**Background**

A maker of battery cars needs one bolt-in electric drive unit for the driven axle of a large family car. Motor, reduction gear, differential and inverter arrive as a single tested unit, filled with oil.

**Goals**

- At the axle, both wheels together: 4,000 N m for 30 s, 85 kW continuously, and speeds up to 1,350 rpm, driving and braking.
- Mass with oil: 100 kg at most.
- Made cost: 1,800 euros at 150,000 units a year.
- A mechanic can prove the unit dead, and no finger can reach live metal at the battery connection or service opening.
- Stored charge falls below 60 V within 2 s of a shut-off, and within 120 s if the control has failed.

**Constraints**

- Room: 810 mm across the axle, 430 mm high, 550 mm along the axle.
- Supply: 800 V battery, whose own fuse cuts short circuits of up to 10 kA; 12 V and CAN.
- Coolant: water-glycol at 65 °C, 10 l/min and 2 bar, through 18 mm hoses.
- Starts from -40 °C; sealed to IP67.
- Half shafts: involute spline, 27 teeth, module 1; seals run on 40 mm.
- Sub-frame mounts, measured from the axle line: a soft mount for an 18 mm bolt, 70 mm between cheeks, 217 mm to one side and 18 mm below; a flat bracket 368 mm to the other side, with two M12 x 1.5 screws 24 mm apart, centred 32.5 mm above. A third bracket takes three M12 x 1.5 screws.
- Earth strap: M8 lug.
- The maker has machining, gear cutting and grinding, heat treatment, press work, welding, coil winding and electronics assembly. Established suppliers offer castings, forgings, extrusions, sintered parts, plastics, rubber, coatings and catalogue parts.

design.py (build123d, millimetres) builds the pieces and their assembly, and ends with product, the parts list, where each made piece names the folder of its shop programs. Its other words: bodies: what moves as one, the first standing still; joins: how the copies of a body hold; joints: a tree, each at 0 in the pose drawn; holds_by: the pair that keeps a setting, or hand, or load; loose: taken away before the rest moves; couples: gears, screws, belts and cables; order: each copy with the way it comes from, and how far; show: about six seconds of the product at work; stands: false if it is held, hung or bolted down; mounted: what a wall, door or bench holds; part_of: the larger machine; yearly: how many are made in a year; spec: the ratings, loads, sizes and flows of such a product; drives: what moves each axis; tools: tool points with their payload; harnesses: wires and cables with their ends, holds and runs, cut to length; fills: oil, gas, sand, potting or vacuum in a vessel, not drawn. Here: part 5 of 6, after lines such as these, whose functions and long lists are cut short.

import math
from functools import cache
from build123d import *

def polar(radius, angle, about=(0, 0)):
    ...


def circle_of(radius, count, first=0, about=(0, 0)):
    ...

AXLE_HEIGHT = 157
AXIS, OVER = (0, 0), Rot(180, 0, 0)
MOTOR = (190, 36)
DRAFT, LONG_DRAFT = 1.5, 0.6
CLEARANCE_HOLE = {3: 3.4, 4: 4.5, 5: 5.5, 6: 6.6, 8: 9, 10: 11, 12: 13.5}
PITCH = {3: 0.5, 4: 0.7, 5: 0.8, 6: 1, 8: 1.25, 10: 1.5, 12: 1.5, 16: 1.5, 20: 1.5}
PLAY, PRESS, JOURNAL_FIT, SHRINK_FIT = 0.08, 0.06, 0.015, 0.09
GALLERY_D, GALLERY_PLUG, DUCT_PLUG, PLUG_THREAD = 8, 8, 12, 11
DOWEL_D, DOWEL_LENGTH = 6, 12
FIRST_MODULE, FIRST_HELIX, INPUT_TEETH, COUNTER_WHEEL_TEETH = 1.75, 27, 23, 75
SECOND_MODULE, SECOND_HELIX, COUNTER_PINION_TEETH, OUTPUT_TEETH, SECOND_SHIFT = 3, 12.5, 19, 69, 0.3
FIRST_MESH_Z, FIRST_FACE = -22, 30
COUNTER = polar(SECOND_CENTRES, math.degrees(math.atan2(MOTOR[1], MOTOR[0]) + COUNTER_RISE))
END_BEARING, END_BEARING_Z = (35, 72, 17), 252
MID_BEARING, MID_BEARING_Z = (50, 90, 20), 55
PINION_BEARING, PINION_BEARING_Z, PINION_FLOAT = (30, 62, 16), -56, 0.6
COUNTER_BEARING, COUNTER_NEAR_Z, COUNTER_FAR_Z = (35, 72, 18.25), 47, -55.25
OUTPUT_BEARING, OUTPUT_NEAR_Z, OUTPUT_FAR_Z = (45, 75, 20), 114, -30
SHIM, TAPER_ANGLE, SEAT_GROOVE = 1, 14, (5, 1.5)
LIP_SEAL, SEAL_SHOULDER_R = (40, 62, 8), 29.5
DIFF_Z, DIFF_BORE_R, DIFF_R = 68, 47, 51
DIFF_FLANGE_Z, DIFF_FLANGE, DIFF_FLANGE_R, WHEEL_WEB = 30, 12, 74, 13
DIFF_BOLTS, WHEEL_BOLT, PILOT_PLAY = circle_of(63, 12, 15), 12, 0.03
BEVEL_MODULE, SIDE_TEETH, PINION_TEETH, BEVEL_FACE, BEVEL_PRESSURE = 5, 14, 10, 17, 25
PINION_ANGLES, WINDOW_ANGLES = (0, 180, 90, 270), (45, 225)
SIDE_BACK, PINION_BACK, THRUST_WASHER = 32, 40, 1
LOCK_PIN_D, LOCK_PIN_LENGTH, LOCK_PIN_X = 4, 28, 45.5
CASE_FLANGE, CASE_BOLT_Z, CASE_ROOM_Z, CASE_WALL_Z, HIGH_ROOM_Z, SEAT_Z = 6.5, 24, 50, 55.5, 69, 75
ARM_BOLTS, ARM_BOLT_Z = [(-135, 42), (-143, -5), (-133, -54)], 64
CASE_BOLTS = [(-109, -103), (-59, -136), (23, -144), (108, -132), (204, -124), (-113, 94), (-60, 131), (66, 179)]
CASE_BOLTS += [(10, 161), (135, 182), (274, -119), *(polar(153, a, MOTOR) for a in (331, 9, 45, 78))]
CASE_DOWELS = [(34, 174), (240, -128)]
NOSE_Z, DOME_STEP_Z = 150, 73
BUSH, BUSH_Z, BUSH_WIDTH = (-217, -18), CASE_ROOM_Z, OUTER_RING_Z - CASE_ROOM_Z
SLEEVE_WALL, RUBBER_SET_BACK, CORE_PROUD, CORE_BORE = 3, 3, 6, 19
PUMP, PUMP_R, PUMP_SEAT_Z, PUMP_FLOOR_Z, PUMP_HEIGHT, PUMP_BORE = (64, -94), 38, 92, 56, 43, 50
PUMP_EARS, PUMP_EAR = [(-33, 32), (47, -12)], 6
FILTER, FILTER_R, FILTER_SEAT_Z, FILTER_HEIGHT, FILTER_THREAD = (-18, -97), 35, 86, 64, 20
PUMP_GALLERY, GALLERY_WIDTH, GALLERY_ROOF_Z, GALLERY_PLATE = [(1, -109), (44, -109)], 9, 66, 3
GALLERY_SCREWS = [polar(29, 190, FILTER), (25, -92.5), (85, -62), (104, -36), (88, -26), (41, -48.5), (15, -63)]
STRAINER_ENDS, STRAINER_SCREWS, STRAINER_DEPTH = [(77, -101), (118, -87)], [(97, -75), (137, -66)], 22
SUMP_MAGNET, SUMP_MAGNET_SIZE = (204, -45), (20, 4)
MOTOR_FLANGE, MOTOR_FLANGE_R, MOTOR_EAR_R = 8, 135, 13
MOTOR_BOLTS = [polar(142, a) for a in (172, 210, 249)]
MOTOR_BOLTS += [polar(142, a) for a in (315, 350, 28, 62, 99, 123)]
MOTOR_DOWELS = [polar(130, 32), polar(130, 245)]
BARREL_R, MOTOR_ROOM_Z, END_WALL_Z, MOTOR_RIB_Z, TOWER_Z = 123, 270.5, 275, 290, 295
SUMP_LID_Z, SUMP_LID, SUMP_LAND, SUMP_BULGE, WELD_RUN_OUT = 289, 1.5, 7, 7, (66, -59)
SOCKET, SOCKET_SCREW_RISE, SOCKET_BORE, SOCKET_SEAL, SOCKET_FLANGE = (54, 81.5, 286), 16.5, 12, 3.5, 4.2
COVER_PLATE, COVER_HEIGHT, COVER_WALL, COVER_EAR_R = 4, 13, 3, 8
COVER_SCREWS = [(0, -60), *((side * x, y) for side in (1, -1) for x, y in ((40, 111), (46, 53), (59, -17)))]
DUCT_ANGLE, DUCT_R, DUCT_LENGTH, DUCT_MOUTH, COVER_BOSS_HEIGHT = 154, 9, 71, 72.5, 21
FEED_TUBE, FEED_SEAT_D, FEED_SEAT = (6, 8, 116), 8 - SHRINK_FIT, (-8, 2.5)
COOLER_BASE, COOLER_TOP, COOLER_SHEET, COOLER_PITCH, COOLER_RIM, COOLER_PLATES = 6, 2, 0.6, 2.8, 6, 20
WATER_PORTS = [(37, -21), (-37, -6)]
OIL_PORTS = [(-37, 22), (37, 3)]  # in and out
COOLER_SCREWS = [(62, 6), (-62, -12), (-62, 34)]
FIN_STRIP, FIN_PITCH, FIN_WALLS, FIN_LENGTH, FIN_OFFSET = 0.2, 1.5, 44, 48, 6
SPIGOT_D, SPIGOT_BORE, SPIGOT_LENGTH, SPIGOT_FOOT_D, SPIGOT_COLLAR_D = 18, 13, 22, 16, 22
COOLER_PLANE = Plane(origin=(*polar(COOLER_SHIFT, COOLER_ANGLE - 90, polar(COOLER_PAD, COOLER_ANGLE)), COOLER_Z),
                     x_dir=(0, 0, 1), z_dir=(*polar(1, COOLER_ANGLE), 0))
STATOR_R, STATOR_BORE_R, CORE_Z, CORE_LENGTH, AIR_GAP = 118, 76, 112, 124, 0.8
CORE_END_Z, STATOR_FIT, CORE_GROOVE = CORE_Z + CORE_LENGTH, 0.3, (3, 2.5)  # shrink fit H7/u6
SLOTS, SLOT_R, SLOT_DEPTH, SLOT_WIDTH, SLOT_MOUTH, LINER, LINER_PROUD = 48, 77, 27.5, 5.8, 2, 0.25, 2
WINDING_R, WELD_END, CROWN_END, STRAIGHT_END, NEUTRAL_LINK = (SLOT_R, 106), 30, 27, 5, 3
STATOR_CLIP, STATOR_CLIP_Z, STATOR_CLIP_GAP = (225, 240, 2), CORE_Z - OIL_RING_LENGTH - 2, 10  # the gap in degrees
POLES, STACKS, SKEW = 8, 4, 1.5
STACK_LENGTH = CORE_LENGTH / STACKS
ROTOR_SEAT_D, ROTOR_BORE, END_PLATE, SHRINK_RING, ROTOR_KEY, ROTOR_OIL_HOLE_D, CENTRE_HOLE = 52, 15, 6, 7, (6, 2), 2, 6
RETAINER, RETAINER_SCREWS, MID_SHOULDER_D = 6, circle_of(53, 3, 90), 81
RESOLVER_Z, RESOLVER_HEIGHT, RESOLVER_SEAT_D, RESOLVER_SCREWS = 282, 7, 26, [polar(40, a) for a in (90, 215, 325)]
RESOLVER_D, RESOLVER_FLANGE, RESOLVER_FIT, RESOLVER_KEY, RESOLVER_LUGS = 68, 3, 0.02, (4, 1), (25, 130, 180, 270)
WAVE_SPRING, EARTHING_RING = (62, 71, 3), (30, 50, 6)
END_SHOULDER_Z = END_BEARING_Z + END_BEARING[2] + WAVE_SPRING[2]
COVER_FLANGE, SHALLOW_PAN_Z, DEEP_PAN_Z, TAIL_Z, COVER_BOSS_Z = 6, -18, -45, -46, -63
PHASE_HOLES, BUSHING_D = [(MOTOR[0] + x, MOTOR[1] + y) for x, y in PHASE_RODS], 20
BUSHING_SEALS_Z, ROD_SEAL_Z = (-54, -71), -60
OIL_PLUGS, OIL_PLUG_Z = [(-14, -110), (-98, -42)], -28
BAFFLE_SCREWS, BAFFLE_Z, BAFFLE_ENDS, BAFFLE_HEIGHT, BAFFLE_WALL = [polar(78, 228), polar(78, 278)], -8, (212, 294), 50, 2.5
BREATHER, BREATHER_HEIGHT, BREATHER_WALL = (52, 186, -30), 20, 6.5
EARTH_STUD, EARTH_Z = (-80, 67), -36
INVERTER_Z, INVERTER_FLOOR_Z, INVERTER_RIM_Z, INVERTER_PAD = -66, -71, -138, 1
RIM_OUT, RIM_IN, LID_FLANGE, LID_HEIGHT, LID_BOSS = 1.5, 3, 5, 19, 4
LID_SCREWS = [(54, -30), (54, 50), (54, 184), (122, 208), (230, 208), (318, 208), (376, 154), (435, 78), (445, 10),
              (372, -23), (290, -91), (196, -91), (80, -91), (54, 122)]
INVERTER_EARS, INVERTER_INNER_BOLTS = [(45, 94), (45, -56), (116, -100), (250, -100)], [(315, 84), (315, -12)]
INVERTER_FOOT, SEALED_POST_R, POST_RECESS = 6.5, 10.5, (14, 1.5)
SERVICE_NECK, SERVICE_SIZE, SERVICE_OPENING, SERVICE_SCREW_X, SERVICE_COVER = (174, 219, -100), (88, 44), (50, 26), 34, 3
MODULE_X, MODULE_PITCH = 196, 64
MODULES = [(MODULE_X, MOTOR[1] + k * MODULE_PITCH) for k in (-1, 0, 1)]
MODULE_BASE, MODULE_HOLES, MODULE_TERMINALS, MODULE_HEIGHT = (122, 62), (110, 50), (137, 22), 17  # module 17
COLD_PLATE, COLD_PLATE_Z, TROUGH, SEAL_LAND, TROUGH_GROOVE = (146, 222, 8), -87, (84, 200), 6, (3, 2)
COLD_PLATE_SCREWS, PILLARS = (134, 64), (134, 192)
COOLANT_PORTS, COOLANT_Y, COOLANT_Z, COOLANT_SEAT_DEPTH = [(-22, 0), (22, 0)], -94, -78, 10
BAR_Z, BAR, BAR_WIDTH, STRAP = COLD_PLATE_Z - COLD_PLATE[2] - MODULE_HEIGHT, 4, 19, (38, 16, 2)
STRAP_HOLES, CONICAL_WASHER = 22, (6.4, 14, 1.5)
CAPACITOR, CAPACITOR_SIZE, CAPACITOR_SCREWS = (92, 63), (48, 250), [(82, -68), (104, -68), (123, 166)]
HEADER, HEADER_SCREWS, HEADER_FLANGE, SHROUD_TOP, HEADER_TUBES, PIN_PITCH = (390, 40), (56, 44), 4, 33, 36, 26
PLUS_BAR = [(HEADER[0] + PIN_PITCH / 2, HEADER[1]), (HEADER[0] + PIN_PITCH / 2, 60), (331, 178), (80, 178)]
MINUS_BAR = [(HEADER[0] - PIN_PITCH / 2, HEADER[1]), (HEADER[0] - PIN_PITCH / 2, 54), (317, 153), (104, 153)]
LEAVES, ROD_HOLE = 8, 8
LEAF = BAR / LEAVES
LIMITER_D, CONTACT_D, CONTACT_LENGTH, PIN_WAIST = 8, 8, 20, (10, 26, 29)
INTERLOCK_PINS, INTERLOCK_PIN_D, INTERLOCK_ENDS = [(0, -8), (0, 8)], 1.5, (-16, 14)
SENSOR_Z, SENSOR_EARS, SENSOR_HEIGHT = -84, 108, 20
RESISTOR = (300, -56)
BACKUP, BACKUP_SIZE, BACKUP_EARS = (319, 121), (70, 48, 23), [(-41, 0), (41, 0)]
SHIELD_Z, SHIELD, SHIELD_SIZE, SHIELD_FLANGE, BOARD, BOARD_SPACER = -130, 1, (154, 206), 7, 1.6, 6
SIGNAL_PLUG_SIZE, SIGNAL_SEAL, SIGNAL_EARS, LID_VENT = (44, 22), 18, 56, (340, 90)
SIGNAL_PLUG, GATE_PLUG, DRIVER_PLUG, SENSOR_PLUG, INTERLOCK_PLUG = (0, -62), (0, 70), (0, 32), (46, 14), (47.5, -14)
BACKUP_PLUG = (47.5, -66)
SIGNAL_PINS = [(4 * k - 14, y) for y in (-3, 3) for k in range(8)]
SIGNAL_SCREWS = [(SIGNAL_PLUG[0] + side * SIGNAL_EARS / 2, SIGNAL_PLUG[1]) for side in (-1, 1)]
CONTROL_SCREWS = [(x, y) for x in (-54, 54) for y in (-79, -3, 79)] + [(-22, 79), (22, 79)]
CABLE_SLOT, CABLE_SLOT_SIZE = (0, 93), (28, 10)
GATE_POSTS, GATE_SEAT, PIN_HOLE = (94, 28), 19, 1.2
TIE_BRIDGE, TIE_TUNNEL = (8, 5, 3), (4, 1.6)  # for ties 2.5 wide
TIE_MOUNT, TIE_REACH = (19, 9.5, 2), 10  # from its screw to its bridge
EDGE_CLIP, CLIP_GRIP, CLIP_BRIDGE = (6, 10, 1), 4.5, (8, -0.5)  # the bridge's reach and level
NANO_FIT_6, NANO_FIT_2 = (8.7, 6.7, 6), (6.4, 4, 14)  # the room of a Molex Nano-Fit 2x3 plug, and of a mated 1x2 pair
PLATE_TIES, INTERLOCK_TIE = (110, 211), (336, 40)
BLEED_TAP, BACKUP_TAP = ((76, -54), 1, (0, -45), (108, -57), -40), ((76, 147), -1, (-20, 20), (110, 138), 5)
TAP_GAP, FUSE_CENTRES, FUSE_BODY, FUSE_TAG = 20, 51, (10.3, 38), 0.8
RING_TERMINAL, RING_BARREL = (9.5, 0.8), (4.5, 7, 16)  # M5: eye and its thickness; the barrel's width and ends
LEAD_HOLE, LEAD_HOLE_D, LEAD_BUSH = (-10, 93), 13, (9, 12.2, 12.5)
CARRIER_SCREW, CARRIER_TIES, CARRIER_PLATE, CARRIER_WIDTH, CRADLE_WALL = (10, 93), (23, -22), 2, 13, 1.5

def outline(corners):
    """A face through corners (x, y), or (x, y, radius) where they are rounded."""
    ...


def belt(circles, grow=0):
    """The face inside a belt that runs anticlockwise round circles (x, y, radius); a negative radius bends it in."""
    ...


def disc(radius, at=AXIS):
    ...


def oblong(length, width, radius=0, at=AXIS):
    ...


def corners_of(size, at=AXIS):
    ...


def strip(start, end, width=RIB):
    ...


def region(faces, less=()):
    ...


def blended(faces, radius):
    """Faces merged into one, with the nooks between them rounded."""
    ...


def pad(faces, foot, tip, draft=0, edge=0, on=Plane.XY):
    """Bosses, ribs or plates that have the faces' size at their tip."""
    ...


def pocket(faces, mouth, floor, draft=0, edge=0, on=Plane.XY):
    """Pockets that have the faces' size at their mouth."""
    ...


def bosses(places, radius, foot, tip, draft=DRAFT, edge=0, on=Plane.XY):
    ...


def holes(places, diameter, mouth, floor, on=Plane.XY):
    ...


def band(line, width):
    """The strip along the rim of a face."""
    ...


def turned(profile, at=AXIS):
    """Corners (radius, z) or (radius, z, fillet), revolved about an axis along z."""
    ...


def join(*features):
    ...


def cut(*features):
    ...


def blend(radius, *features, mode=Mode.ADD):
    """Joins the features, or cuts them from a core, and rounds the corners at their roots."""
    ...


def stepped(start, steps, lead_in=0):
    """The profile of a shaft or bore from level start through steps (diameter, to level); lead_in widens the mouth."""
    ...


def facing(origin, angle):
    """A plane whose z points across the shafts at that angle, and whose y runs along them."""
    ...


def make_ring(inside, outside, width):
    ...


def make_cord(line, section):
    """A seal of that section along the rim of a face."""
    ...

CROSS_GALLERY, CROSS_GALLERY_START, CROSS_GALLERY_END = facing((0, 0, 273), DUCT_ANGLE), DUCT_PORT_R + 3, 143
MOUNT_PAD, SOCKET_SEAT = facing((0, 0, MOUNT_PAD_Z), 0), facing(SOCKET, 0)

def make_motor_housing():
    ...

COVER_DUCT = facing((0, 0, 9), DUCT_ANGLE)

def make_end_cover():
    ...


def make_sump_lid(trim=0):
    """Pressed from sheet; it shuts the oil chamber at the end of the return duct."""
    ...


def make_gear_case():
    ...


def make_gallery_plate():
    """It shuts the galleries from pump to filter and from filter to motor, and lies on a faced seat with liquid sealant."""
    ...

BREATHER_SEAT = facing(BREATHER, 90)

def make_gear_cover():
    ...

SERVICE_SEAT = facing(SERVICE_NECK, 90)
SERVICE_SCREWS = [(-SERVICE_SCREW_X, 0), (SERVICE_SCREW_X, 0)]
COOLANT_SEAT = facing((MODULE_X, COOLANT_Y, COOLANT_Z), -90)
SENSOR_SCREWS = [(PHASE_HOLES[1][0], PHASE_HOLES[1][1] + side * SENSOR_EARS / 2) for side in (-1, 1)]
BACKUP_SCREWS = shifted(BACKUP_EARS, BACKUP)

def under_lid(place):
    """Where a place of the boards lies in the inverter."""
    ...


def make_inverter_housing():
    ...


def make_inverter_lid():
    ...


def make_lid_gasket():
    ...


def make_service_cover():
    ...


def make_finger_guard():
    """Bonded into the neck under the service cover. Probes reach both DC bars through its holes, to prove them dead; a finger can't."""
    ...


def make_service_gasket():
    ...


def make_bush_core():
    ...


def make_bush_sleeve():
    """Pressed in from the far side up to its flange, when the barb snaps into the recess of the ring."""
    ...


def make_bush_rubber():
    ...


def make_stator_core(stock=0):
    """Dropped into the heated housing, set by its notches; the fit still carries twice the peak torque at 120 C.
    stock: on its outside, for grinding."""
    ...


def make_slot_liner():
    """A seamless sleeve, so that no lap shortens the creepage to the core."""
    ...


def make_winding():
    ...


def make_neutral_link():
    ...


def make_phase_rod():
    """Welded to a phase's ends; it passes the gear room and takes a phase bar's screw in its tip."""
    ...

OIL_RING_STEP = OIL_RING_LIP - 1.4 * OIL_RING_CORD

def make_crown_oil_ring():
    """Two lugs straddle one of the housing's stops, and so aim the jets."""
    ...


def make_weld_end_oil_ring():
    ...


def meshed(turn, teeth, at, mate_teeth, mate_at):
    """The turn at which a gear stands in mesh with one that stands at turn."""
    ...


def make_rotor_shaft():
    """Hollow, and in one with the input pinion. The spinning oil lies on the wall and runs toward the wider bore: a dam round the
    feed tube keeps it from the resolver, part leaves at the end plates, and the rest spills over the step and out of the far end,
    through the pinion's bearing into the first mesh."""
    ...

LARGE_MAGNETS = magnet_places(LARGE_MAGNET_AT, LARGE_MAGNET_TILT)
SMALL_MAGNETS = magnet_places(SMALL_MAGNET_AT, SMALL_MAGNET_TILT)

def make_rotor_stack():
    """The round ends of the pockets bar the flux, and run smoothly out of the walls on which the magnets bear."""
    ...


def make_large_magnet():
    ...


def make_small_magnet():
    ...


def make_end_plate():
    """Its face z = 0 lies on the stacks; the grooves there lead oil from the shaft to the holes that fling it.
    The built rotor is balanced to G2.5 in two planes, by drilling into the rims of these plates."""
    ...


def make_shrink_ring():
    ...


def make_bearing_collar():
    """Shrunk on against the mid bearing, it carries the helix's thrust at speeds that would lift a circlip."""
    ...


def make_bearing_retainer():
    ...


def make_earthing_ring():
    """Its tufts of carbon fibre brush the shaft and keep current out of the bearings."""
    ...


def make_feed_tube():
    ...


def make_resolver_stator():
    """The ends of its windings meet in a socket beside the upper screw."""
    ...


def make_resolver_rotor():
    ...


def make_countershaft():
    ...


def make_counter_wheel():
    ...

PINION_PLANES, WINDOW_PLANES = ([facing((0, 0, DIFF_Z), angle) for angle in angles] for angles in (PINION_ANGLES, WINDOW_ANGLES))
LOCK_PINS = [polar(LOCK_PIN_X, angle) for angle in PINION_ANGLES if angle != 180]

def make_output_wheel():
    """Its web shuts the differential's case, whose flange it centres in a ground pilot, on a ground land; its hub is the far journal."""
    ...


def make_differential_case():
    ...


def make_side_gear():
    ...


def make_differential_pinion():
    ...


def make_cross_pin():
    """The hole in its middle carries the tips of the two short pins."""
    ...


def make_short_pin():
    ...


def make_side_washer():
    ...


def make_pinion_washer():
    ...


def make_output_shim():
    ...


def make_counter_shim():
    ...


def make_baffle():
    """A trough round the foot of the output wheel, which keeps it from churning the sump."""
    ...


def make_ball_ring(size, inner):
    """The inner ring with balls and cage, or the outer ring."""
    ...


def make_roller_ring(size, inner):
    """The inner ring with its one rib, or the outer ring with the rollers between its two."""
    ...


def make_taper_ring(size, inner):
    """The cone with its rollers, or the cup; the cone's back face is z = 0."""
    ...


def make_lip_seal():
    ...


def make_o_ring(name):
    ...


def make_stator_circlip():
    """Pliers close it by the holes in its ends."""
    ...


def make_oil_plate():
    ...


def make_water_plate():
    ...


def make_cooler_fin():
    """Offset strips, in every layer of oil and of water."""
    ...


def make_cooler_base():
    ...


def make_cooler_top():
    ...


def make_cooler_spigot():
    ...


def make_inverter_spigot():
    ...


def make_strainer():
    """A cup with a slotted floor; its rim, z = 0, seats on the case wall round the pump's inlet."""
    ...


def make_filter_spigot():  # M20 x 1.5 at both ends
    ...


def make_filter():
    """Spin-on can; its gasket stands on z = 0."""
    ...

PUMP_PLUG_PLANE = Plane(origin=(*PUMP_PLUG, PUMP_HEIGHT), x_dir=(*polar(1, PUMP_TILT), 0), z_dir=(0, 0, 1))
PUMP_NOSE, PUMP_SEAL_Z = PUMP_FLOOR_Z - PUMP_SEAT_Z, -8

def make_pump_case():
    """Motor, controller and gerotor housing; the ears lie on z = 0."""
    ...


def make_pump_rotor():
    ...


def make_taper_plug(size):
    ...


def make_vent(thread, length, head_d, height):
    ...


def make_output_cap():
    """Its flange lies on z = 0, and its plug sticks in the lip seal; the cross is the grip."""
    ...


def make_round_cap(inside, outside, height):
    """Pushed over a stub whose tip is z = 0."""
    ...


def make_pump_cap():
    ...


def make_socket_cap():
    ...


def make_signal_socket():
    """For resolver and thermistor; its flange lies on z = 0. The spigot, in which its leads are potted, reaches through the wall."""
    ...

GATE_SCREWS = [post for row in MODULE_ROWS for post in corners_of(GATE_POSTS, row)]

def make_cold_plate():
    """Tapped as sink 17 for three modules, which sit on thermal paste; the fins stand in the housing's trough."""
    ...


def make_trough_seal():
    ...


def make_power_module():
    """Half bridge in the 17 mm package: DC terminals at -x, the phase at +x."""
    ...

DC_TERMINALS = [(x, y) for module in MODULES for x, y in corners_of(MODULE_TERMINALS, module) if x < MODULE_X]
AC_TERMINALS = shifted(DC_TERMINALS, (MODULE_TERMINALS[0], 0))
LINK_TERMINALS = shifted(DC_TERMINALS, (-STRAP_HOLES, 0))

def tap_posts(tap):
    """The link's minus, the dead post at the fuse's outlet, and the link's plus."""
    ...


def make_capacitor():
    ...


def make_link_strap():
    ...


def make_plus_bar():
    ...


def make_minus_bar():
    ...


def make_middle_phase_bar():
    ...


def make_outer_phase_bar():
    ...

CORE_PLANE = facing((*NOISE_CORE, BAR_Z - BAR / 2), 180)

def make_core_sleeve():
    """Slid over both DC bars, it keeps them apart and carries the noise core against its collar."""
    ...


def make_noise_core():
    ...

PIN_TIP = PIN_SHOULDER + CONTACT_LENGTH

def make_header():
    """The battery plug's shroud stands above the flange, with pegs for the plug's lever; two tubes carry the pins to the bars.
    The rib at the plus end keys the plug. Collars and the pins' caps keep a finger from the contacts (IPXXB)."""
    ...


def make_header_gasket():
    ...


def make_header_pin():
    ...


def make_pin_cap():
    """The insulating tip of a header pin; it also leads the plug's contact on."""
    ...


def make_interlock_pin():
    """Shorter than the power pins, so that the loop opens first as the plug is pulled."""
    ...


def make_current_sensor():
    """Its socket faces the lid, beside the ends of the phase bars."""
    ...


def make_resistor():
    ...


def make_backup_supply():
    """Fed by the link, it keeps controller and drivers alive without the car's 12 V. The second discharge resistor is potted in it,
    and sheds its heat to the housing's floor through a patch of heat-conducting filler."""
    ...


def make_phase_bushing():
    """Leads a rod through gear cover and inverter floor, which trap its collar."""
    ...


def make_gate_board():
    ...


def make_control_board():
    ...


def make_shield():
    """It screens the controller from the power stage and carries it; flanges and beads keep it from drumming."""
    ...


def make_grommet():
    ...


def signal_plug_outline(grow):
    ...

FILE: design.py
@cache
def make_signal_plug():
    """It stands on the control board, z = 0; a ring in its groove seals it in the lid."""
    ears = [(side * SIGNAL_EARS / 2, 0) for side in (-1, 1)]
    with BuildPart() as plug:
        join(pad(signal_plug_outline(-0.3), 0, 38, 0, 0.8), pad(strip(*ears, 9), 0, 4))
        cut(
            pocket(signal_plug_outline(-2.5), 38, 24),
            pocket(band(signal_plug_outline(0), 3.2), SIGNAL_SEAL - 1.4, SIGNAL_SEAL + 1.4),
            holes(ears, 3.2, 0, 4),
        )
        join(bosses(SIGNAL_PINS, 0.5, -3, 33, 0))
    return plug.part


def make_connector_seal():
    return make_cord(signal_plug_outline(-0.8), disc(1))


# ======== What holds, ends and fuses the wires, with the bundle along x

@cache
def tie_bridge():
    """It stands on z = 0. The bundle lies on it, and the tie passes under it."""
    length, width, height = TIE_BRIDGE
    with BuildPart() as bridge:
        join(pad(oblong(length, width, 1), 0, height, 0, 0.5))
        cut(pocket(oblong(TIE_TUNNEL[0], 2 * width), 0, TIE_TUNNEL[1]))
    return bridge.part


@cache
def make_tie_mount():
    length, width, foot = TIE_MOUNT
    with BuildPart() as mount:
        join(pad(oblong(length, width, 2, ((length - width) / 2, 0)), 0, foot), Pos(TIE_REACH, 0, foot) * tie_bridge())
        cut(holes([AXIS], CLEARANCE_HOLE[4], 0, foot))
    return mount.part


@cache
def make_edge_clip():
    """It grips a flange of the shield, whose edge is z = 0, and holds its bridge out level with the board's plugs."""
    (length, width, back), (reach, level) = EDGE_CLIP, CLIP_BRIDGE
    arm = reach + TIE_BRIDGE[0] / 2
    with BuildPart() as clip:
        join(pad(oblong(length, width, 1), -CLIP_GRIP, back), pad(oblong(arm, width, 1, (arm / 2, 0)), level - 2, level),
             Pos(reach, 0, level) * tie_bridge())
        cut(pocket(oblong(SHIELD, 2 * width), -CLIP_GRIP, 0), pad(oblong(SHIELD, 2 * width), -CLIP_GRIP, 1 - CLIP_GRIP, 30))
    return clip.part


@cache
def make_fuse():
    """Size 10 x 38, along y; its tags lie on z = 0."""
    (diameter, length), ends = FUSE_BODY, [(0, side * FUSE_CENTRES / 2) for side in (-1, 1)]
    with BuildPart() as fuse:
        join(pad([strip(end, (0, 0.6 * end[1]), RING_TERMINAL[0]) for end in ends], 0, FUSE_TAG),
             bosses([AXIS], diameter / 2, -length / 2, length / 2, 0, on=facing((0, 0, (diameter + FUSE_TAG) / 2), 90)))
        cut(holes(ends, CLEARANCE_HOLE[5], 0, FUSE_TAG))
    return fuse.part


@cache
def make_ring_terminal():
    (eye, thickness), (barrel, start, end) = RING_TERMINAL, RING_BARREL
    with BuildPart() as terminal:
        join(pad([disc(eye / 2), strip(AXIS, (start + 1, 0), barrel - 1)], 0, thickness),
             bosses([AXIS], barrel / 2, start, end, 0, on=facing((0, 0, barrel / 2 + 0.2), 0)))
        cut(holes([AXIS], CLEARANCE_HOLE[5], 0, thickness))
    return terminal.part


@cache
def make_lead_carrier():
    """It stands on its boss, z = 0, in line with the signal socket. A bush lines the hole for the thermistor's lead, two walls
    cradle the thermistor's plugs, and the ties go round two necks."""
    (bore_d, bush_d, bush), (room, wall_height, cradle), y = LEAD_BUSH, NANO_FIT_2, SOCKET[1]
    length = CARRIER_TIES[0] - CARRIER_TIES[1] + 12
    arm = oblong(length, CARRIER_WIDTH, 2, (sum(CARRIER_TIES) / 2, y))
    notches = [oblong(TIE_TUNNEL[0], 6, 1, (x, y + side * (TIE_BRIDGE[1] + 6) / 2)) for x in CARRIER_TIES for side in (-1, 1)]
    walls = [oblong(cradle, CRADLE_WALL, 0.5, (0, y + side * ((room + CRADLE_WALL) / 2 + 0.1))) for side in (-1, 1)]
    with BuildPart() as carrier:
        join(pocket(blended([arm, belt([(*LEAD_HOLE, bush_d / 2 + 2), (*CARRIER_SCREW, 6.5)])], 1), 0, CARRIER_PLATE, DRAFT))
        blend(0.6, pad(walls, 1, CARRIER_PLATE + wall_height, DRAFT), bosses([LEAD_HOLE], bush_d / 2, 1, -bush, LONG_DRAFT))
        cut(pad(notches, CARRIER_PLATE, 0, DRAFT), bosses([CARRIER_SCREW], CLEARANCE_HOLE[4] / 2, CARRIER_PLATE, 0))
        cut(*(bosses([LEAD_HOLE], bore_d / 2, end, 0, LONG_DRAFT) for end in (-bush, CARRIER_PLATE)))
        mouth, *_, lip = carrier.edges(Select.LAST).filter_by(GeomType.CIRCLE).sort_by(Axis.Z)
        fillet([mouth, lip], 0.8)
    return carrier.part


# ======== Fasteners: the head stands on z = 0

FLANGE_HEADS = {5: (11.8, 8, 5.8), 6: (14.2, 10, 6.6), 8: (18, 13, 8.1), 10: (22.3, 16, 10.4), 12: (26.6, 18, 11.8)}  # EN 1665
CAP_HEADS = {4: (7, 4, 3), 5: (8.5, 5, 4), 6: (10, 6, 5)}  # ISO 4762
BUTTON_HEADS = {3: (5.7, 1.65, 2), 4: (7.6, 2.2, 2.5), 5: (9.5, 2.75, 3)}  # ISO 7380
# Thread and length
FLANGE_BOLTS = {"Case bolt": (8, 40), "Long case bolt": (8, 80), "Motor bolt": (10, 25), "Wheel bolt": (WHEEL_BOLT, 25),
                "Baffle screw": (5, 12), "Strainer screw": (5, 12), "Cooler bolt": (5, 16), "Inverter bolt": (8, 25),
                "Strap screw": (6, 12), "Bar screw": (6, 16), "Header screw": (5, 16)}
CAP_SCREWS = {"Retainer screw": (6, 35), "Resolver screw": (4, 10), "Lid screw": (5, 16), "Cold plate screw": (5, 16),
              "Module screw": (5, 10), "Capacitor screw": (5, 12), "Sensor screw": (4, 12), "Resistor screw": (4, 12),
              "Supply screw": (4, 12)}
BUTTON_SCREWS = {"Socket screw": (4, 10), "Gallery screw": (5, 10), "Service screw": (5, 12), "Shield screw": (5, 10),
                 "Board screw": (3, 6), "Connector screw": (3, 10)}
LOBED_SCREW, OIL_PLUG, STUD = (6, 16), (16, 12), (8, 35)
TIE_SCREW, TERMINAL_SCREW = (4, 8), (5, 10)


def shank(size, length):
    return turned(stepped(-length, [(size, 0)], -0.12 * size if size < 5 else -0.6))


def hexagon(across_flats):
    return outline(circle_of(across_flats / math.sqrt(3), 6))


@cache
def make_flange_bolt(name):
    size, length = FLANGE_BOLTS[name]
    flange_d, across_flats, height = FLANGE_HEADS[size]
    with BuildPart() as bolt:
        join(
            shank(size, length),
            turned([(0, 0), (flange_d / 2, 0), (flange_d / 2, 0.15 * size), (across_flats / 2 - 0.5, 0.35 * size), (0, 0.35 * size)]),
            pad(hexagon(across_flats), 0, height),
        )
        cut(pocket(disc(0.38 * across_flats), height, height - 0.6, 30))
    return bolt.part


@cache
def make_socket_screw(size, length, head, edge=0.3):
    diameter, height, key = head
    with BuildPart() as screw:
        join(shank(size, length), bosses([AXIS], diameter / 2, 0, height, 0, edge))
        cut(pocket(hexagon(key), height, 0.45 * height))
    return screw.part


def make_cap_screw(name):
    size, length = CAP_SCREWS[name]
    return make_socket_screw(size, length, CAP_HEADS[size])


def make_button_screw(name):
    size, length = BUTTON_SCREWS[name]
    return make_socket_screw(size, length, BUTTON_HEADS[size], 0.85 * BUTTON_HEADS[size][1])


def make_tie_screw():
    return make_socket_screw(*TIE_SCREW, BUTTON_HEADS[4], 0.85 * BUTTON_HEADS[4][1])


def make_terminal_screw():
    """The head includes its captive washer."""
    return make_socket_screw(*TERMINAL_SCREW, (RING_TERMINAL[0], 4.5, 3), 1.5)


@cache
def make_cover_screw():
    """With a flanged pan head and a six-lobed recess."""
    with BuildPart() as screw:
        join(shank(*LOBED_SCREW), turned([(0, 0), (6.7, 0), (6.7, 1.3), (5, 1.8), (4.8, 6, 1.8), (0, 6)]))
        cut(pocket(blended([disc(2), *(disc(0.7, lobe) for lobe in circle_of(2.1, 6))], 0.5), 6, 3))
    return screw.part


@cache
def make_tapping_screw():
    """2.2 x 6.5 with a pan head."""
    with BuildPart() as screw:
        join(turned([(0, -6.5), (0.2, -6.5), (1.1, -4.75), (1.1, 0), (2.1, 0), (2.1, 1.8, 0.7), (0, 1.8)]))
        cut(pocket(region([oblong(2.2, 0.5), oblong(0.5, 2.2)]), 1.8, 0.85))
    return screw.part


PILLAR_LENGTH = COLD_PLATE_Z - COLD_PLATE[2] - SHIELD_Z


@cache
def make_pillar():
    with BuildPart() as pillar:
        join(shank(5, 16), pad(hexagon(8), 0, PILLAR_LENGTH))
        cut(holes([AXIS], 5, PILLAR_LENGTH, PILLAR_LENGTH - 12))
    return pillar.part


@cache
def make_pin(diameter, length):
    with BuildPart() as pin:
        Cylinder(diameter / 2, length, align=(Align.CENTER, Align.CENTER, Align.MIN))
        chamfer(pin.edges().filter_by(GeomType.CIRCLE), min(0.1 * diameter, 0.05 * length))
    return pin.part


def make_stud():
    with BuildPart() as stud:
        join(shank(*STUD))
    return stud.part


def make_nut():
    with BuildPart() as nut:
        with BuildSketch():
            RegularPolygon(6.5, 6, major_radius=False)
            Circle(4, mode=Mode.SUBTRACT)
        extrude(amount=6.8)
    return nut.part


# ======== Assembly

FRAME = Pos(0, 0, AXLE_HEIGHT) * Rot(90, 0, 0)


def at(place=AXIS, z=0, turn=0):
    return FRAME * Pos(*place, z) * Rot(0, 0, turn)


COUNTER_TURN = meshed(0, OUTPUT_TEETH, AXIS, COUNTER_PINION_TEETH, COUNTER)
ROTOR_TURN = meshed(COUNTER_TURN, COUNTER_WHEEL_TEETH, COUNTER, INPUT_TEETH, MOTOR)
COOLER_TOP_Z = COOLER_BASE + COOLER_PLATES * COOLER_PITCH
MODULE_Z = COLD_PLATE_Z - COLD_PLATE[2]
GATE_BOARD_Z = MODULE_Z - GATE_SEAT - BOARD
CONTROL_BOARD_Z = SHIELD_Z - BOARD_SPACER - BOARD
THERMISTOR, THERMISTOR_Z = polar(93, 80), CORE_END_Z + CROWN_END
# Tie mounts as (screw, level, turn); on the cold plate their bridges face each other
TIE_MOUNTS = [*((screw, MODULE_Z, 180 * (screw[0] > MODULE_X)) for screw in corners_of(PLATE_TIES, MODULES[1])), (INTERLOCK_TIE, SENSOR_Z, 0)]
EDGE_CLIPS = [under_lid(((SHIELD_SIZE[0] - SHIELD) / 2, y)) for _, y in (SENSOR_PLUG, INTERLOCK_PLUG, BACKUP_PLUG)]
SHIELD_EDGE_Z = SHIELD_Z - SHIELD_FLANGE
# Ring terminals as (post, level, turn): the one on a tap's minus post, then the one on its fuse's tag
RINGS = [ring for tap in (BLEED_TAP, BACKUP_TAP) for ring in zip(tap_posts(tap), (BAR_Z, BAR_Z - FUSE_TAG), tap[2])]

if __name__ == "__main__":
    motor, rotor = at(MOTOR), at(MOTOR, 0, ROTOR_TURN)
    counter = at(COUNTER, 0, COUNTER_TURN)
    cooler = motor * COOLER_PLANE.location
    socket = motor * SOCKET_SEAT.location
    pump = at(PUMP, PUMP_SEAT_Z)
    hatch = FRAME * SERVICE_SEAT.location
    stacks = [rotor * Pos(0, 0, CORE_Z + (k + 0.5) * STACK_LENGTH) * Rot(180 * (k in (1, 2)), 0, 0) for k in range(STACKS)]
    slots = [at(MOTOR, CORE_Z - LINER_PROUD, 360 * (k + 0.5) / SLOTS) * Pos(SLOT_R + SLOT_DEPTH / 2) for k in range(SLOTS)]
    sides = [at(AXIS, DIFF_Z), at(AXIS, DIFF_Z) * OVER]
    pin_seats = [FRAME * plane.location for plane in PINION_PLANES]
    pinions = [seat * Rot(0, 0, angle % 180 * SIDE_TEETH / PINION_TEETH) for seat, angle in zip(pin_seats, PINION_ANGLES)]
    output_seats = [at(AXIS, OUTPUT_NEAR_Z), at(AXIS, OUTPUT_FAR_Z + OUTPUT_BEARING[2]) * OVER]
    counter_seats = [at(COUNTER, COUNTER_NEAR_Z), at(COUNTER, COUNTER_FAR_Z + COUNTER_BEARING[2]) * OVER]
    outputs = [at(AXIS, NOSE_Z), at(AXIS, TAIL_Z) * OVER]
    trays = [cooler * Pos(0, 0, COOLER_BASE + k * COOLER_PITCH) for k in range(COOLER_PLATES)]
    fin_corner = Pos(FIN_LENGTH / 2, -FIN_PITCH * (FIN_WALLS - 0.5) / 2, COOLER_SHEET) * Rot(0, 0, 90)
    cooler_ports = [cooler * Pos(*port, COOLER_TOP_Z + COOLER_TOP) for port in WATER_PORTS]
    inverter_ports = [FRAME * COOLANT_SEAT.location * Pos(*port) for port in COOLANT_PORTS]
    gate_board, shield, control_board = (at(MODULES[1], z) * OVER for z in (GATE_BOARD_Z + BOARD, SHIELD_Z, CONTROL_BOARD_Z + BOARD))
    header = at(HEADER, INVERTER_Z)
    phase_leaves = [[at((AC_TERMINALS[0][0], y), BAR_Z - (k + 0.5) * LEAF) for _, y in MODULES] for k in range(LEAVES)]
    module_holes = [hole for module in MODULES for hole in corners_of(MODULE_HOLES, module)]
    strap_joints = [at(terminal, BAR_Z - STRAP[2]) * OVER for terminal in DC_TERMINALS + LINK_TERMINALS]
    bar_joints = [at(joint, BAR_Z - BAR) * OVER
                  for joint in (*AC_TERMINALS, PLUS_BAR[0], MINUS_BAR[0], PLUS_BAR[-1], MINUS_BAR[-1], *PHASE_HOLES)]
    mounts, lugs = ([at(*seat) * OVER for seat in seats] for seats in (TIE_MOUNTS, RINGS))
    fuse_inlets = [(at(tap_posts(tap)[2], BAR_Z) * OVER, tap[1]) for tap in (BLEED_TAP, BACKUP_TAP)]

    assembly = Compound(children=[
        FRAME * make_gear_case(),  # Gear case-1
        FRAME * make_gear_cover(),  # Gear cover-1
        motor * make_motor_housing(),  # Motor housing-1
        at(MOTOR, TOWER_Z) * make_end_cover(),  # End cover-1
        at(MOTOR, SUMP_LID_Z) * make_sump_lid(),  # Sump lid-1
        *[at(bolt, CASE_BOLT_Z) * make_flange_bolt("Case bolt") for bolt in CASE_BOLTS],  # Case bolt
        *[at(bolt, ARM_BOLT_Z) * make_flange_bolt("Long case bolt") for bolt in ARM_BOLTS],  # Long case bolt
        *[motor * Pos(*bolt, SEAT_Z + MOTOR_FLANGE) * make_flange_bolt("Motor bolt") for bolt in MOTOR_BOLTS],  # Motor bolt
        *[motor * Pos(*screw, TOWER_Z + COVER_PLATE) * make_cover_screw() for screw in COVER_SCREWS],  # Cover screw
        *[at(dowel, -DOWEL_LENGTH / 2) * make_pin(DOWEL_D, DOWEL_LENGTH) for dowel in CASE_DOWELS],  # Dowel
        *[motor * Pos(*dowel, SEAT_Z - DOWEL_LENGTH / 2) * make_pin(DOWEL_D, DOWEL_LENGTH) for dowel in MOTOR_DOWELS],  # Dowel
        at(BUSH, BUSH_Z) * make_bush_sleeve(),  # Bush sleeve-1
        at(BUSH, BUSH_Z) * make_bush_rubber(),  # Bush rubber-1

        at(BUSH, BUSH_Z - CORE_PROUD) * make_bush_core(),  # Bush core-1
        at(EARTH_STUD, EARTH_Z - 20) * OVER * make_stud(),  # Earth stud-1
        at(EARTH_STUD, EARTH_Z) * OVER * make_nut(),  # Earth nut-1

        at(MOTOR, CORE_Z) * make_stator_core(),  # Stator core-1
        *[slot * make_slot_liner() for slot in slots],  # Slot liner
        at(MOTOR, CORE_Z) * make_winding(),  # Winding-1
        at(MOTOR, CORE_Z - WELD_END - NEUTRAL_LINK) * make_neutral_link(),  # Neutral link-1
        *[at(rod, BAR_Z) * make_phase_rod() for rod in PHASE_HOLES],  # Phase rod
        *[at(rod, ROD_SEAL_Z) * make_o_ring("Rod O-ring") for rod in PHASE_HOLES],  # Rod O-ring
        motor * Pos(*THERMISTOR, THERMISTOR_Z) * make_pin(8, 3),  # Thermistor-1
        at(MOTOR, CORE_END_Z) * make_crown_oil_ring(),  # Crown oil ring-1
        at(MOTOR, CORE_Z) * OVER * make_weld_end_oil_ring(),  # Weld end oil ring-1
        at(MOTOR, CORE_END_Z + OIL_RING_STEP + 2) * make_o_ring("Crown O-ring"),  # Crown O-ring-1
        at(MOTOR, CORE_Z - OIL_RING_STEP - 2) * make_o_ring("Weld end O-ring"),  # Weld end O-ring-1
        at(MOTOR, STATOR_CLIP_Z) * make_stator_circlip(),  # Stator circlip-1

        rotor * make_rotor_shaft(),  # Rotor shaft-1
        *[stack * make_rotor_stack() for stack in stacks],  # Rotor stack
        *[stack * place * make_large_magnet() for stack in stacks for place in LARGE_MAGNETS],  # Large magnet
        *[stack * place * make_small_magnet() for stack in stacks for place in SMALL_MAGNETS],  # Small magnet
        rotor * Pos(0, 0, CORE_Z) * OVER * make_end_plate(),  # End plate-1
        rotor * Pos(0, 0, CORE_END_Z) * make_end_plate(),  # End plate-2
        rotor * Pos(0, 0, CORE_END_Z + END_PLATE) * make_shrink_ring(),  # Shrink ring-1
        at(MOTOR, END_BEARING_Z) * make_ball_ring(END_BEARING, True),  # End bearing inner-1
        at(MOTOR, END_BEARING_Z) * make_ball_ring(END_BEARING, False),  # End bearing outer-1
        at(MOTOR, MID_BEARING_Z) * make_ball_ring(MID_BEARING, True),  # Mid bearing inner-1
        at(MOTOR, MID_BEARING_Z) * make_ball_ring(MID_BEARING, False),  # Mid bearing outer-1
        at(MOTOR, PINION_BEARING_Z) * make_roller_ring(PINION_BEARING, True),  # Pinion bearing inner-1
        at(MOTOR, PINION_BEARING_Z - PINION_FLOAT) * make_roller_ring(PINION_BEARING, False),  # Pinion bearing outer-1
        rotor * Pos(0, 0, MID_BEARING_Z) * OVER * make_bearing_collar(),  # Bearing collar-1
        at(MOTOR, MID_BEARING_Z + MID_BEARING[2]) * make_bearing_retainer(),  # Bearing retainer-1
        *[motor * Pos(*screw, CASE_ROOM_Z) * OVER * make_cap_screw("Retainer screw") for screw in RETAINER_SCREWS],  # Retainer screw
        at(MOTOR, END_BEARING_Z + END_BEARING[2]) * make_ring(*WAVE_SPRING),  # Wave spring-1
        at(MOTOR, END_SHOULDER_Z) * make_earthing_ring(),  # Earthing ring-1
        at(MOTOR, RESOLVER_Z) * make_resolver_stator(),  # Resolver stator-1
        rotor * Pos(0, 0, RESOLVER_Z) * make_resolver_rotor(),  # Resolver rotor-1
        *[motor * Pos(*screw, RESOLVER_Z + RESOLVER_FLANGE) * make_cap_screw("Resolver screw") for screw in RESOLVER_SCREWS],  # Resolver screw
        socket * make_signal_socket(),  # Signal socket-1
        socket * Pos(0, 0, -SOCKET_SEAL) * make_o_ring("Socket O-ring"),  # Socket O-ring-1
        socket * Pos(SOCKET_SCREW_RISE, 0, SOCKET_FLANGE) * make_button_screw("Socket screw"),  # Socket screw-1

        counter * make_countershaft(),  # Countershaft-1
        counter * Pos(0, 0, FIRST_MESH_Z) * make_counter_wheel(),  # Counter wheel-1
        *[seat * make_taper_ring(COUNTER_BEARING, True) for seat in counter_seats],  # Counter bearing cone
        *[seat * make_taper_ring(COUNTER_BEARING, False) for seat in counter_seats],  # Counter bearing cup
        at(COUNTER, COUNTER_FAR_Z - SHIM) * make_counter_shim(),  # Counter shim-1
        FRAME * make_output_wheel(),  # Output wheel-1
        FRAME * make_differential_case(),  # Differential case-1
        *[at(bolt, DIFF_FLANGE_Z - WHEEL_WEB) * OVER * make_flange_bolt("Wheel bolt") for bolt in DIFF_BOLTS],  # Wheel bolt
        *[side * make_side_gear() for side in sides],  # Side gear
        *[side * Pos(0, 0, SIDE_BACK + PLAY) * make_side_washer() for side in sides],  # Side washer
        *[place * make_differential_pinion() for place in pinions],  # Differential pinion
        *[place * Pos(0, 0, PINION_BACK + PLAY) * make_pinion_washer() for place in pinions],  # Pinion washer
        pin_seats[0] * make_cross_pin(),  # Cross pin-1
        *[seat * make_short_pin() for seat in pin_seats[2:]],  # Short pin
        *[at(pin, DIFF_Z - LOCK_PIN_LENGTH / 2) * make_ring(2.4, LOCK_PIN_D, LOCK_PIN_LENGTH) for pin in LOCK_PINS],  # Lock pin
        *[seat * make_taper_ring(OUTPUT_BEARING, True) for seat in output_seats],  # Output bearing cone
        *[seat * make_taper_ring(OUTPUT_BEARING, False) for seat in output_seats],  # Output bearing cup
        at(AXIS, OUTPUT_FAR_Z - SHIM) * make_output_shim(),  # Output shim-1
        *[output * Pos(0, 0, -LIP_SEAL[2] - 1) * make_lip_seal() for output in outputs],  # Lip seal

        at(AXIS, BAFFLE_Z) * make_baffle(),  # Baffle-1
        *[at(screw, BAFFLE_Z + BAFFLE_WALL) * make_flange_bolt("Baffle screw") for screw in BAFFLE_SCREWS],  # Baffle screw
        at(AXIS, CASE_ROOM_Z) * make_strainer(),  # Strainer-1
        *[at(screw, CASE_ROOM_Z - 2.5) * OVER * make_flange_bolt("Strainer screw") for screw in STRAINER_SCREWS],  # Strainer screw
        at(SUMP_MAGNET, HIGH_ROOM_Z - 2.5) * make_pin(*SUMP_MAGNET_SIZE),  # Sump magnet-1
        pump * make_pump_case(),  # Oil pump-1
        pump * make_pump_rotor(),  # Pump rotor-1
        pump * Pos(0, 0, PUMP_SEAL_Z) * make_o_ring("Pump O-ring"),  # Pump O-ring-1
        *[pump * Pos(*ear, PUMP_EAR) * make_cover_screw() for ear in PUMP_EARS],  # Pump screw
        at(FILTER, FILTER_SEAT_Z) * make_filter_spigot(),  # Filter spigot-1
        at(FILTER, FILTER_SEAT_Z) * make_filter(),  # Oil filter-1
        cooler * make_cooler_base(),  # Cooler base-1
        *[tray * make_oil_plate() for tray in trays[::2]],  # Oil plate
        *[tray * make_water_plate() for tray in trays[1::2]],  # Water plate
        *[tray * fin_corner * make_cooler_fin() for tray in trays],  # Cooler fin
        cooler * Pos(0, 0, COOLER_TOP_Z) * make_cooler_top(),  # Cooler top-1
        *[port * make_cooler_spigot() for port in cooler_ports],  # Cooler spigot
        *[cooler * Pos(*port, -0.75) * make_o_ring("Cooler O-ring") for port in OIL_PORTS],  # Cooler O-ring
        *[cooler * Pos(*screw, COOLER_BASE) * make_flange_bolt("Cooler bolt") for screw in COOLER_SCREWS],  # Cooler bolt
        at(MOTOR, TOWER_Z + FEED_SEAT[1] - FEED_TUBE[2]) * make_feed_tube(),  # Feed tube-1
        at(AXIS, CASE_ROOM_Z - GALLERY_PLATE) * make_gallery_plate(),  # Gallery plate-1
        *[at(screw, CASE_ROOM_Z - GALLERY_PLATE) * OVER * make_button_screw("Gallery screw") for screw in GALLERY_SCREWS],  # Gallery screw
        motor * CROSS_GALLERY.location * Pos(0, 0, CROSS_GALLERY_END) * make_taper_plug(GALLERY_PLUG),  # Cross gallery plug-1
        at(MOTOR, TOWER_Z) * COVER_DUCT.location * Pos(0, 0, DUCT_MOUTH + 1.5) * make_taper_plug(DUCT_PLUG),  # Duct plug-1
        *[at(plug, OIL_PLUG_Z) * OVER * make_socket_screw(*OIL_PLUG, (21, 3, 8)) for plug in OIL_PLUGS],  # Oil plug
        FRAME * BREATHER_SEAT.location * make_vent(10, 8, 14, BREATHER_HEIGHT),  # Breather-1

        FRAME * make_inverter_housing(),  # Inverter housing-1
        *[at(bolt, INVERTER_Z - INVERTER_FOOT) * OVER * make_flange_bolt("Inverter bolt") for bolt in INVERTER_EARS + INVERTER_INNER_BOLTS],  # Inverter bolt
        *[at(post, INVERTER_Z - POST_RECESS[1] / 2) * make_o_ring("Post O-ring") for post in INVERTER_INNER_BOLTS],  # Post O-ring
        at(AXIS, INVERTER_RIM_Z) * make_lid_gasket(),  # Lid gasket-1
        at(AXIS, INVERTER_RIM_Z) * make_inverter_lid(),  # Inverter lid-1
        *[at(screw, INVERTER_RIM_Z - LID_FLANGE) * OVER * make_cap_screw("Lid screw") for screw in LID_SCREWS],  # Lid screw
        at(LID_VENT, INVERTER_RIM_Z - LID_HEIGHT - LID_BOSS) * OVER * make_vent(12, 6, 16, 7),  # Lid vent-1
        hatch * make_finger_guard(),  # Finger guard-1
        hatch * make_service_gasket(),  # Service gasket-1
        hatch * make_service_cover(),  # Service cover-1
        *[hatch * Pos(*screw, SERVICE_COVER) * make_button_screw("Service screw") for screw in SERVICE_SCREWS],  # Service screw
        *[port * make_inverter_spigot() for port in inverter_ports],  # Inverter spigot
        at(MODULES[1], COLD_PLATE_Z + 1) * make_trough_seal(),  # Trough seal-1
        at(MODULES[1], COLD_PLATE_Z) * make_cold_plate(),  # Cold plate-1
        *[at(screw, MODULE_Z) * OVER * make_cap_screw("Cold plate screw") for screw in corners_of(COLD_PLATE_SCREWS, MODULES[1])],  # Cold plate screw
        *[at(pillar, MODULE_Z) * OVER * make_pillar() for pillar in corners_of(PILLARS, MODULES[1])],  # Pillar
        *[at(module, MODULE_Z) * make_power_module() for module in MODULES],  # Power module
        *[at(hole, MODULE_Z - 3) * OVER * make_cap_screw("Module screw") for hole in module_holes],  # Module screw
        at(CAPACITOR, SENSOR_Z) * make_capacitor(),  # Capacitor-1
        *[at(screw, SENSOR_Z - 4) * OVER * make_cap_screw("Capacitor screw") for screw in CAPACITOR_SCREWS],  # Capacitor screw
        *[at(terminal, BAR_Z) * Pos(-STRAP_HOLES / 2) * make_link_strap() for terminal in DC_TERMINALS],  # Link strap
        *[joint * make_ring(*CONICAL_WASHER) for joint in strap_joints + bar_joints],  # Conical washer
        *[joint * Pos(0, 0, CONICAL_WASHER[2]) * make_flange_bolt("Strap screw") for joint in strap_joints],  # Strap screw
        at(PLUS_BAR[0], BAR_Z) * make_plus_bar(),  # Plus bar-1
        at(MINUS_BAR[0], BAR_Z) * make_minus_bar(),  # Minus bar-1
        *[place * make_outer_phase_bar() for low, _, high in phase_leaves for place in (low * OVER, high)],  # Outer phase bar
        *[place * make_middle_phase_bar() for _, place, _ in phase_leaves],  # Middle phase bar
        *[joint * Pos(0, 0, CONICAL_WASHER[2]) * make_flange_bolt("Bar screw") for joint in bar_joints],  # Bar screw
        FRAME * CORE_PLANE.location * make_core_sleeve(),  # Core sleeve-1
        FRAME * CORE_PLANE.location * make_noise_core(),  # Noise core-1
        header * OVER * make_header_gasket(),  # Header gasket-1
        header * make_header(),  # Header-1
        *[at(bar[0], BAR_Z) * make_header_pin() for bar in (PLUS_BAR, MINUS_BAR)],  # Header pin
        *[at(bar[0], BAR_Z + PIN_TIP) * make_pin_cap() for bar in (PLUS_BAR, MINUS_BAR)],  # Pin cap
        *[header * Pos(*pin, INTERLOCK_ENDS[0]) * make_interlock_pin() for pin in INTERLOCK_PINS],  # Interlock pin
        *[header * Pos(*screw) * make_ring(CLEARANCE_HOLE[5], LIMITER_D + SHRINK_FIT, HEADER_FLANGE) for screw in corners_of(HEADER_SCREWS)],  # Compression limiter
        *[header * Pos(*screw, HEADER_FLANGE) * make_flange_bolt("Header screw") for screw in corners_of(HEADER_SCREWS)],  # Header screw
        at(PHASE_HOLES[1], SENSOR_Z) * make_current_sensor(),  # Current sensor-1
        *[at(screw, SENSOR_Z - 4) * OVER * make_cap_screw("Sensor screw") for screw in SENSOR_SCREWS],  # Sensor screw
        at(RESISTOR, SENSOR_Z) * make_resistor(),  # Discharge resistor-1
        at(RESISTOR, SENSOR_Z - 5) * OVER * make_cap_screw("Resistor screw"),  # Resistor screw-1
        at(BACKUP, SENSOR_Z) * make_backup_supply(),  # Backup supply-1
        *[at(screw, SENSOR_Z - 4) * OVER * make_cap_screw("Supply screw") for screw in BACKUP_SCREWS],  # Supply screw
        *[at(rod) * make_phase_bushing() for rod in PHASE_HOLES],  # Phase bushing
        *[at(rod, z) * make_o_ring("Bushing O-ring") for rod in PHASE_HOLES for z in BUSHING_SEALS_Z],  # Bushing O-ring
        gate_board * make_gate_board(),  # Gate board-1
        *[gate_board * Pos(*post, BOARD) * make_tapping_screw() for post in GATE_SCREWS],  # Gate board screw
        shield * make_shield(),  # Shield-1
        *[shield * Pos(*pillar, SHIELD) * make_button_screw("Shield screw") for pillar in corners_of(PILLARS)],  # Shield screw
        *[shield * Pos(*screw) * make_ring(3, 4.2, BOARD_SPACER) for screw in CONTROL_SCREWS + SIGNAL_SCREWS],  # Board standoff
        shield * Pos(*CABLE_SLOT) * make_grommet(),  # Grommet-1
        control_board * make_control_board(),  # Control board-1
        *[control_board * Pos(*screw, BOARD) * make_button_screw("Board screw") for screw in CONTROL_SCREWS],  # Board screw
        control_board * Pos(*SIGNAL_PLUG, BOARD) * make_signal_plug(),  # Signal connector-1
        control_board * Pos(*SIGNAL_PLUG, BOARD + SIGNAL_SEAL) * make_connector_seal(),  # Connector seal-1
        *[control_board * Pos(*screw, BOARD + 4) * make_button_screw("Connector screw") for screw in SIGNAL_SCREWS],  # Connector screw

        at(MOTOR, RESOLVER_Z) * make_lead_carrier(),  # Lead carrier-1
        *[mount * make_tie_mount() for mount in mounts],  # Tie mount
        *[mount * Pos(0, 0, TIE_MOUNT[2]) * make_tie_screw() for mount in mounts],  # Tie screw
        motor * Pos(*CARRIER_SCREW, RESOLVER_Z + CARRIER_PLATE) * make_tie_screw(),  # Tie screw-6
        *[at(clip, SHIELD_EDGE_Z) * OVER * make_edge_clip() for clip in EDGE_CLIPS],  # Edge clip
        *[inlet * Pos(0, way * FUSE_CENTRES / 2) * make_fuse() for inlet, way in fuse_inlets],  # Tap fuse
        *[lug * make_ring_terminal() for lug in lugs],  # Ring terminal
        *[lug * Pos(0, 0, RING_TERMINAL[1]) * make_terminal_screw() for lug in lugs],  # Terminal screw
        *[inlet * Pos(0, 0, FUSE_TAG) * make_terminal_screw() for inlet, _ in fuse_inlets],  # Terminal screw

        *[output * make_output_cap() for output in outputs],  # Output cap
        *[port * Pos(0, 0, SPIGOT_LENGTH) * make_round_cap(19.5, 23, 13) for port in cooler_ports + inverter_ports],  # Spigot cap
        FRAME * BREATHER_SEAT.location * Pos(0, 0, BREATHER_HEIGHT) * make_round_cap(14, 17.5, 15),  # Breather cap-1
        pump * PUMP_PLUG_PLANE.location * Pos(0, 0, 10) * make_pump_cap(),  # Pump cap-1
        socket * Pos(0, 0, 19) * make_socket_cap(),  # Socket cap-1
    ])


# ======== Product

NEAR, FAR, UP, DOWN, RIGHT, LEFT = [0, -1, 0], [0, 1, 0], [0, 0, 1], [0, 0, -1], [1, 0, 0], [-1, 0, 0]


def spot(place, z, about=AXIS):
    return [about[0] + place[0], -z, AXLE_HEIGHT + about[1] + place[1]]


def across(angle):
    x, z = polar(1, angle)
    return [x, 0, z]


def on_cooler(port, height):
    point = COOLER_PLANE.from_local_coords((*port, height))
    return spot((point.X, point.Y), point.Z, MOTOR)


def copies(name, count, first=1):
    return [f"{name}-{first + k}" for k in range(count)]


def thread(size, start, end, male=True, place=AXIS):
    return {"male": male, "d": size, "pitch": PITCH[size], "from": [*place, start], "to": [*place, end]}


def bolt(size, length, kind="hexagon flange bolt EN 1665, 10.9,"):
    return {"bought": f"{kind} M{size}x{length}", "material": "steel", "finish": "zinc steel", "threads": [thread(size, 0, -length)]}


def standard(kind, size):
    return {"bought": kind + "x".join(map(str, size))}


def unit(name, material, finish, grams, *threads):
    return {"bought": name, "material": material, "finish": finish, "grams": grams, **({"threads": list(threads)} if threads else {})}
